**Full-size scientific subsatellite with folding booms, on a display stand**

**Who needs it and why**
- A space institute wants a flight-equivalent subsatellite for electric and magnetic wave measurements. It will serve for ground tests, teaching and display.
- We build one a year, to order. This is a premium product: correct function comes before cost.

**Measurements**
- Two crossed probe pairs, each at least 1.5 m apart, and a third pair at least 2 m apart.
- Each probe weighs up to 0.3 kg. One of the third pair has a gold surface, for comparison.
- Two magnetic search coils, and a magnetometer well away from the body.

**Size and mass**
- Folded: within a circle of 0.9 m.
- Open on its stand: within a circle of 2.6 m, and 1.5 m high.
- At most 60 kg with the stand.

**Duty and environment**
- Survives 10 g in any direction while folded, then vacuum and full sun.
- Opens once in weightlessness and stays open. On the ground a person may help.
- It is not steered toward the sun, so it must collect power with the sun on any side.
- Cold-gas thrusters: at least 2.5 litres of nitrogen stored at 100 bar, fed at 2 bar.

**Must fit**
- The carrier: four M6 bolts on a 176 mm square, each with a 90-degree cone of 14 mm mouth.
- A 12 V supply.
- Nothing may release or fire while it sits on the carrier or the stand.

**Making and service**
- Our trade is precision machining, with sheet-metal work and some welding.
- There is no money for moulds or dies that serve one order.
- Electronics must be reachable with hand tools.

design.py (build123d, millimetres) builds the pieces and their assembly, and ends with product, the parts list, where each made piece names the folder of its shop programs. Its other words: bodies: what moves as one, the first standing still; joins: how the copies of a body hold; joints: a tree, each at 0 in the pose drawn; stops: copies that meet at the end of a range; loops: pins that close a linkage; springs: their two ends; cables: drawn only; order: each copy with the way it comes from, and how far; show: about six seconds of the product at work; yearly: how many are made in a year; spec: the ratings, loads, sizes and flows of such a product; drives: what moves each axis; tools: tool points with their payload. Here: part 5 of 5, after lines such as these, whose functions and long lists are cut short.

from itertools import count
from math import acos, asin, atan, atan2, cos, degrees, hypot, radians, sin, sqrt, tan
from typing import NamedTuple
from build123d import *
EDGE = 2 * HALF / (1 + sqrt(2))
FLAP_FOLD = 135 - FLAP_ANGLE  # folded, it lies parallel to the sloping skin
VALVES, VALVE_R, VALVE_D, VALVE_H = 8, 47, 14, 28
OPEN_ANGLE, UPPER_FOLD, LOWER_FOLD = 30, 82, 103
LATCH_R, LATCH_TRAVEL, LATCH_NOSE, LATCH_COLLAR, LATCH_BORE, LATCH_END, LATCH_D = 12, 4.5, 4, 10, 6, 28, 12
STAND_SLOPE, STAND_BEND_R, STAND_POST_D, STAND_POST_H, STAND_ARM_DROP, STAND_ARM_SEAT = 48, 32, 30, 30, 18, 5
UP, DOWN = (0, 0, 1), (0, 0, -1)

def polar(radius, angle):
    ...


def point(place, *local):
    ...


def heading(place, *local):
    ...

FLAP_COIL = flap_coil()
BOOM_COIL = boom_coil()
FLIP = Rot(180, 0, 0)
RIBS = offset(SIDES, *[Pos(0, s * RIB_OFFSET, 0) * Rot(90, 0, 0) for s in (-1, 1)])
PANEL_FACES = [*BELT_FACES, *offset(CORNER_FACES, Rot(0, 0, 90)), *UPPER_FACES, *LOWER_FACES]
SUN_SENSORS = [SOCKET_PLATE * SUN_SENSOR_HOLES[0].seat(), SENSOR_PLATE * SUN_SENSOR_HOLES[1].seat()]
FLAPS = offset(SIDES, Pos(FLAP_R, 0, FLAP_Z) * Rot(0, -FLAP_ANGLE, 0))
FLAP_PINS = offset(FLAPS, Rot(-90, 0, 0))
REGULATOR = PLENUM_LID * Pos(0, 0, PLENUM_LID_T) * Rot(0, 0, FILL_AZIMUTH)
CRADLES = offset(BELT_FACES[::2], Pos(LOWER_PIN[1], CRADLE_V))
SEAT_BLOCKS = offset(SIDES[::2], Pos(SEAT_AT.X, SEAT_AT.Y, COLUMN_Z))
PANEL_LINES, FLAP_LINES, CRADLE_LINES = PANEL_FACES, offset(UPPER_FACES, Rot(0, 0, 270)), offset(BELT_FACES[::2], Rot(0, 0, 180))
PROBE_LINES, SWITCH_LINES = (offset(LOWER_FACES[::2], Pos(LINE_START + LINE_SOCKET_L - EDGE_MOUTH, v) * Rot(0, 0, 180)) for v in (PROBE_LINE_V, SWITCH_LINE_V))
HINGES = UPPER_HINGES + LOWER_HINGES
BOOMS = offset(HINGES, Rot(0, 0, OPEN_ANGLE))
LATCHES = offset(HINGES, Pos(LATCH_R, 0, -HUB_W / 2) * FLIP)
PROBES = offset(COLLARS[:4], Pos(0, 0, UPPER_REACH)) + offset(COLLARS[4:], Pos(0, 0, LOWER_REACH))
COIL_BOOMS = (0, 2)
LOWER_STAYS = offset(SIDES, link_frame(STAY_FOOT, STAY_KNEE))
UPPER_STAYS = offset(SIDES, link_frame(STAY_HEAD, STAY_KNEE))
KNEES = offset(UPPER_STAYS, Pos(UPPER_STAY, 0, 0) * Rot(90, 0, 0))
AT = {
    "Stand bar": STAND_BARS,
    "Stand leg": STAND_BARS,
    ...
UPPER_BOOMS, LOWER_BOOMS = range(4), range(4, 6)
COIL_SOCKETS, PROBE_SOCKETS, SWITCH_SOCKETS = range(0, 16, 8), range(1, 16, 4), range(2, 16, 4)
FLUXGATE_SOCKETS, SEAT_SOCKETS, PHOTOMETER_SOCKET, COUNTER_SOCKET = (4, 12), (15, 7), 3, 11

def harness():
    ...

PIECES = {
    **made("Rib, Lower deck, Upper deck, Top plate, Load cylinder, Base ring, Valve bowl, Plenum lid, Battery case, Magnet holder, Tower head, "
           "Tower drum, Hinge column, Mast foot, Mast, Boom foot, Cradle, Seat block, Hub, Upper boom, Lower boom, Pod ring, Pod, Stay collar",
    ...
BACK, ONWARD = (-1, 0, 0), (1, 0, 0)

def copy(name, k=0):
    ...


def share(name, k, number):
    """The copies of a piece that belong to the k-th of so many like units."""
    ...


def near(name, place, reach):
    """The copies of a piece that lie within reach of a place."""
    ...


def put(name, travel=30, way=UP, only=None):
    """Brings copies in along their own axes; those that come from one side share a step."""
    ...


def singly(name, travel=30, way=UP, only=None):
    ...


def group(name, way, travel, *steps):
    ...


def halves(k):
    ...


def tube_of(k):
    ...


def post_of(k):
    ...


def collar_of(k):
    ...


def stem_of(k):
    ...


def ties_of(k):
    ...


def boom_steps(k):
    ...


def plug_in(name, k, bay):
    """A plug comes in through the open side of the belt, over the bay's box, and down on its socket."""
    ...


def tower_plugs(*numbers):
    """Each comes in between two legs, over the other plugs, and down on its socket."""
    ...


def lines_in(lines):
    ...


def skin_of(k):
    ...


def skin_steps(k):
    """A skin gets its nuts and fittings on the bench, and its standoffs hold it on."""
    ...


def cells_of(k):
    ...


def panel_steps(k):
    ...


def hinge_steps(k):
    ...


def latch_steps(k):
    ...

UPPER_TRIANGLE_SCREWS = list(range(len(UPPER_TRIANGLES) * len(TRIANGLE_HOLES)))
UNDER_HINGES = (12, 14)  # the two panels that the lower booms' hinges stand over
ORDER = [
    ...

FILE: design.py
    plug_in("Coax plug", 0, "Control"), plug_in("Harness plug", 4, "Control"),
    *[plug_in("Harness plug", k, bay) for bay, ks in (("Power", (0, 1)), ("Control", (2, 3)), ("Driver", (6,)), ("Amplifier", (7, 8))) for k in ks],
    *put("Triangle", 10), *put("Triangle screw", 10, UP, UPPER_TRIANGLE_SCREWS),
    *[step for k in range(4) for step in skin_steps(k)],
    *put("Line socket", 10, BACK),
    *[step for n, place in enumerate(CRADLES)
      for step in group(f"cradle {n + 1}", heading(place, *UP), 20, put("Cradle", only=[n]), put("Release unit", 10, UP, [4 + n]))],
    *put("Cradle screw", 20), *put("Boom foot", 20, ONWARD), *put("Foot dowel", 20), *put("Foot screw", 20), *put("Hinge strip", 10), *put("Strip screw", 15),
    *lines_in(CRADLE_LINES), *[step for k in UNDER_HINGES for step in panel_steps(k)],
    *[step for k in range(len(HINGES)) for step in hinge_steps(k)],
    *[step for k in range(len(HINGES)) for step in latch_steps(k)],
    *put("Lower stay", 20, ONWARD), *put("Upper stay", 20), *put("Stay dowel", 22), *put("Mast dowel", 10),
    *group("mast", UP, 25, put("Mast foot"), put("Mast", 60), put("Mast screw", 12), put("Fluxgate", 20), put("Fluxgate screw", 15)),

    # Booms, hinge sensors and mast are plugged in once they are on.
    *lines_in(PROBE_LINES + SWITCH_LINES), *tower_plugs(*PROBE_SOCKETS, *COIL_SOCKETS, *SWITCH_SOCKETS, *FLUXGATE_SOCKETS),
    *[step for k in range(4) for step in group(f"flap {k + 1}", heading(FLAPS[k], *ONWARD), 25, put("Flap", only=[k]), put("Upper cells", 10, UP, [4 + k]))],
    *put("Flap spring", 40, (1, -2, 0)), *put("Flap pin", 220), *put("Flap clip", 10, BACK), *lines_in(FLAP_LINES),
    *[step for k in range(len(PANEL_FACES)) if k not in UNDER_HINGES for step in panel_steps(k)],
    *put("VHF aerial", 10), *put("Command aerial", 10), *put("UHF aerial", 10), *put("Aerial screw", 10),
    *group("stand", DOWN, 130, singly("Stand bar", 20), put("Stand leg", 20, (0, *polar(1, STAND_SLOPE))), put("Stand post", 10, BACK)),
    *put("Stand screw", 40), *put("Safety plug", 15),
]


def hinge(name, carrier, place, span, **more):
    return {"name": name, "type": "hinge", "on": carrier, "moves": name, "at": list(place.position), "axis": list(heading(place, *UP)), "range": span, **more}


def spring(name, k, coil, body):
    """A torsion spring, from the leg on the frame to the leg on the body that it drives."""
    return {"copy": copy(name, k), "from": ["frame", list(point(AT[name][k], *coil.leg(1)[1]))], "to": [body, list(point(AT[name][k], *coil.leg(0)[1]))]}


bodies, joins, joints, stops, loops, springs = {"frame": [copy("Base plate")]}, [], [], [], [], []
for k in range(4):
    flap = f"flap {k + 1}"
    bodies[flap] = [copy("Flap", k), copy("Upper cells", 4 + k)]
    joints.append(hinge(flap, "frame", FLAP_PINS[k] * FLIP, [0, FLAP_FOLD]))
    stops += [{"joint": flap, "at": 0, "between": [copy("Flap", k), copy("Hinge strip", k)]},
              {"joint": flap, "at": FLAP_FOLD, "between": [copy("Flap", k), copy("Release unit", 6 + k)]}]
    springs.append(spring("Flap spring", k, FLAP_COIL, flap))
    joins += [[copy("Upper cells", 4 + k), copy("Flap", k), "glue"],
              [copy("Stand bar", k), copy("Stand bar", (k + 1) % 4), "weld"], [copy("Stand leg", k), copy("Stand bar", k), "weld"],
              [copy("Stand leg", k), copy("Stand post", k), "weld"]]
for k in range(len(BOOMS)):
    boom, latch, tube = f"boom {k + 1}", f"latch {k + 1}", copy(*tube_of(k))
    bodies[boom] = [name for step in boom_steps(k) for name in step["put"]]
    bodies[latch] = [copy("Latch pin", k), copy("Latch knob", k)]
    first = {latch: LATCH_TRAVEL, **({f"flap {k + 1}": FLAP_FOLD} if k in UPPER_BOOMS else {})}
    joints += [hinge(boom, "frame", HINGES[k], [-UPPER_FOLD if k in UPPER_BOOMS else -LOWER_FOLD, 0], after=first,
                     holds_by=[copy("Latch pin", k), copy("Hub", k)]),
               {**hinge(latch, "frame", LATCHES[k], [0, LATCH_TRAVEL]), "type": "slide"}]
    stops += [{"joint": boom, "at": 0, "between": [copy("Hub", k), copy("Fork", k)]},
              {"joint": latch, "at": 0, "between": [copy("Latch pin", k), copy("Hub", k)]},
              {"joint": latch, "at": LATCH_TRAVEL, "between": [copy("Latch pin", k), copy("Latch barrel", k)]}]
    springs += [spring("Boom spring", k, BOOM_COIL, boom),
                {"copy": copy("Latch spring", k), "from": ["frame", list(point(LATCHES[k], 0, 0, LATCH_END - 2))],
                 "to": [latch, list(point(LATCHES[k], 0, 0, LATCH_COLLAR))]}]
    joins += [[tube, copy("Hub", k), "glue"], [copy("Hub dowel", k), copy("Hub", k), "press"], [copy("Anchor dowel", k), copy("Fork", k), "press"],
              *[[copy("Fork dowel", j), copy("Fork", k), "press"] for j in share("Fork dowel", k, 6)],
              *[[name, copy(*collar_of(k)), "glue"] for name in (tube, copy(*post_of(k)), copy(*stem_of(k)))],
              # Adhesive locks the probe's threads, except the outer half's, which has a set screw; on the ring it is one that conducts.
              [copy(*stem_of(k)), copy("Probe bush", k), "glue"], [copy("Probe bush", k), copy(*halves(k)[0]), "glue"],
              [copy("Probe ring", k), copy(*halves(k)[0]), "glue"],
              *[[tie, tube, "tie"] for tie in ties_of(k)]]
    if k in UPPER_BOOMS:
        lower, upper = f"lower stay {k + 1}", f"upper stay {k + 1}"
        bodies[lower] = [copy("Lower stay", k), copy("Stay dowel", k)]
        bodies[upper] = [copy("Upper stay", k), copy("Stay dowel", 4 + k), copy("Stay dowel", 8 + k)]
        joints += [hinge(lower, "frame", LOWER_STAYS[k] * Rot(90, 0, 0), None), hinge(upper, lower, KNEES[k], None)]
        loops.append({"between": [upper, boom], "at": list(UPPER_STAYS[k].position), "axis": list(heading(KNEES[k], *UP))})
        stops.append({"joint": boom, "at": -UPPER_FOLD, "between": [copy("Upper post", k), copy("Release unit", k)]})
        joins += [[copy("Stay collar", k), tube, "glue"], [copy("Stay dowel", k), copy("Lower stay", k), "press"],
                  *[[copy("Stay dowel", j + k), copy("Upper stay", k), "press"] for j in (4, 8)]]
    else:
        stops += [{"joint": boom, "at": -LOWER_FOLD, "between": [tube, copy("Cradle", k - 4)]},
                  {"joint": boom, "at": -LOWER_FOLD, "between": [copy("Lower post", k - 4), copy("Release unit", 6 + k)]}]
        joins += [[copy("Foot dowel", j), copy("Boom foot", k - 4), "press"] for j in share("Foot dowel", k - 4, 2)]
for n, k in enumerate(COIL_BOOMS):
    on_tube = [copy("Coil saddle", n), *[copy(name, j) for name in ("Coil post", "Pod ring") for j in share(name, n, 2)]]
    joins += [*[[name, copy("Upper boom", k), "glue"] for name in on_tube],
              *[[copy("Coil sleeve", n), copy("Coil post", j), "glue"] for j in share("Coil post", n, 2)],
              [copy("Coil core", n), copy("Coil sleeve", n), "glue"], [copy("Battery pack", n), copy("Battery case", n), "glue"],
              [copy("Tank half", n), copy("Tank ring"), "weld"], [copy("Tank boss", n), copy("Tank half", n), "weld"]]
joins += [*[[copy(*cells_of(k)), copy("Panel plate", k), "glue"] for k in range(len(PANEL_FACES))],
          *[[copy("Line socket", j), copy(*skin_of(k)), "glue"] for k, place in enumerate(PANEL_FACES) for j in near("Line socket", place, EDGE / sqrt(3))],
          *[[copy("Damping rod", k), copy("Rib", j), "glue"] for k in range(len(RIBS)) for j in share("Rib", k // 2, 4)],
          *[[copy("Lip nut", j), copy(*skin_of(4 + k)), "press"] for k in range(8) for j in share("Lip nut", k, 8)],
          *[[copy("Lower lip nut", j), copy("Lower skin", k), "press"] for k in range(4) for j in share("Lower lip nut", k, 4)],
          *[[copy("Sun sensor nut", k), copy("Lower skin", 3), "press"] for k in range(len(SUN_SENSORS))],
          [copy("Magnet"), copy("Upper deck"), "glue"], [copy("Plasma detector"), copy("Sensor housing"), "glue"],
          [copy("Particle counter"), copy("Tower leg", 2), "glue"], [copy("Fluxgate"), copy("Mast"), "glue"],
          [copy("Mast foot"), copy("Hinge column"), "glue"], [copy("Mast dowel"), copy("Hinge column"), "press"],
          *[[copy(pipe), copy(name), "crimp"] for pipe, end in (("Gas pipe", "Pipe union"), ("Fill pipe", "Fill valve"))
            for name in (end, "Regulator")]]  # nuts squeeze cutting rings onto the pipes

# The separation cups, and threads that are set to a depth or an angle, are locked with adhesive.
SET_THREADS = [("Hinge switch", "Fork"), ("Latch barrel", "Fork"), ("Latch knob", "Latch pin"), ("Stay eye", "Tower leg")]
joins += [*[[copy(name, k), copy(seat, k), "glue"] for name, seat in SET_THREADS for k in range(len(AT[name]))],
          *[[copy("Release unit", 4 + n), copy("Cradle", n), "glue"] for n in range(len(CRADLES))],
          *[[copy("Release unit", 10 + n), copy("Seat block", n), "glue"] for n in range(len(SEAT_BLOCKS))],
          *[[copy(name, k), copy("Base plate"), "glue"] for name in ("Separation cup", "Separation switch") for k in range(len(AT[name]))]]


def all_of(kind, value, numbers=range(6)):
    return {f"{kind} {k + 1}": value for k in numbers}


product = {
    "name": "Subsatellite",
    "yearly": 1,
    "pieces": PIECES,
    "bodies": bodies,
    "joins": joins,
    "joints": [{key: value for key, value in joint.items() if value is not None} for joint in joints],
    "stops": stops,
    "loops": loops,
    "springs": springs,
    # There is no motor: springs open every axis, once, in weightlessness. On the ground a hand raises the upper booms, starts the flaps
    # and eases the lower booms down.
    "drives": [],
    "tools": [{"on": copy(*halves(k)[1]), "at": list(place.position), "payload_kg": 0.3} for k, place in enumerate(PROBES)],  # a whole probe at most
    # Supply rails
    #   Array, 17 V, 2.2 A at most: 16 panels and 4 flaps, a red and a black wire each through its line plug to the power box's outer plug.
    #     The last test socket takes a 17 V charger on the ground.
    #   Batteries, 12 V (10.8 to 14.5), each pack fused at 3 A, on the same plug.
    #   Armed bus, 12 V, 2 A: through a second link of the safety plug and a switch that the control board closes, and only while the separation
    #     switches are free, so never by the test link; red trunk to the driver box.
    #   Plus and minus 12 V, 0.12 A: made on each amplifier board; every probe and pod has its own limiting resistors.
    #   5 V: made on the control, driver and amplifier boards (0.05 A), and by a switching regulator on the radio board (0.35 A).
    #   A supply takes up to three contacts of a plug side by side.
    # Loads and inputs
    #   Twelve burn-wire releases (0.9 A each; opposite flaps go together, and so do the two of a lower boom) and eight valves (0.25 A): switches on
    #     the driver board; white leads, and the orange trunk with a plug of its own.
    #   Four upper probes, two search coils, fluxgate and four hinge sensors: tower box, each by its own plug. Two lower probes: amplifier box.
    #   Sun sensors, pressure and lower hinge sensors: control box, plasma detector and particle counter, which it
    #     switches on only by command, in vacuum.
    #   A hinge sensor sees its hub through the last 2 degrees of opening, where the latch's nose is already in.
    #   A probe pair is read with its steady part, or from 16 Hz up 32 or 1000 times: one count is then 6 uV/m, and the range 3 mV/m.
    #   The control board sets a register on each amplifier board. It picks the channel that is sampled to 3 kHz, for the store and the 137 MHz
    #     link, and apart from that the one that goes down to 60 kHz on the 400 MHz FM link, or none.
    "cables": harness(),
    "order": ORDER,
    "show": [
        {"move": {**all_of("latch", LATCH_TRAVEL), **all_of("flap", FLAP_FOLD, UPPER_BOOMS)}, "seconds": 0.8},
        {"move": {**all_of("boom", -UPPER_FOLD, UPPER_BOOMS), **all_of("boom", -LOWER_FOLD, LOWER_BOOMS)}, "seconds": 1.4},
        {"move": all_of("boom", 0, LOWER_BOOMS), "seconds": 1.4},
        {"move": all_of("boom", 0, UPPER_BOOMS), "seconds": 1.6},
        {"move": {**all_of("latch", 0), **all_of("flap", 0, UPPER_BOOMS)}, "seconds": 0.8},
    ],
    "spec": {
        "grams": 54000,
        "volts": 12,
        "loads": [{"in": copy("Tank half"), "bar": 100}, {"joint": "boom 5", "newton_metres": 17}],  # a boom meets its stop with 1 J
        "flows": [{"of": "nitrogen", "bar": 2, "in": list(point(REGULATOR, 0, 0, 0)),
                   "out": list(point(AT["Thruster valve"][0], 0, 0, VALVE_H)), "bore": 1.5}],
    },
}
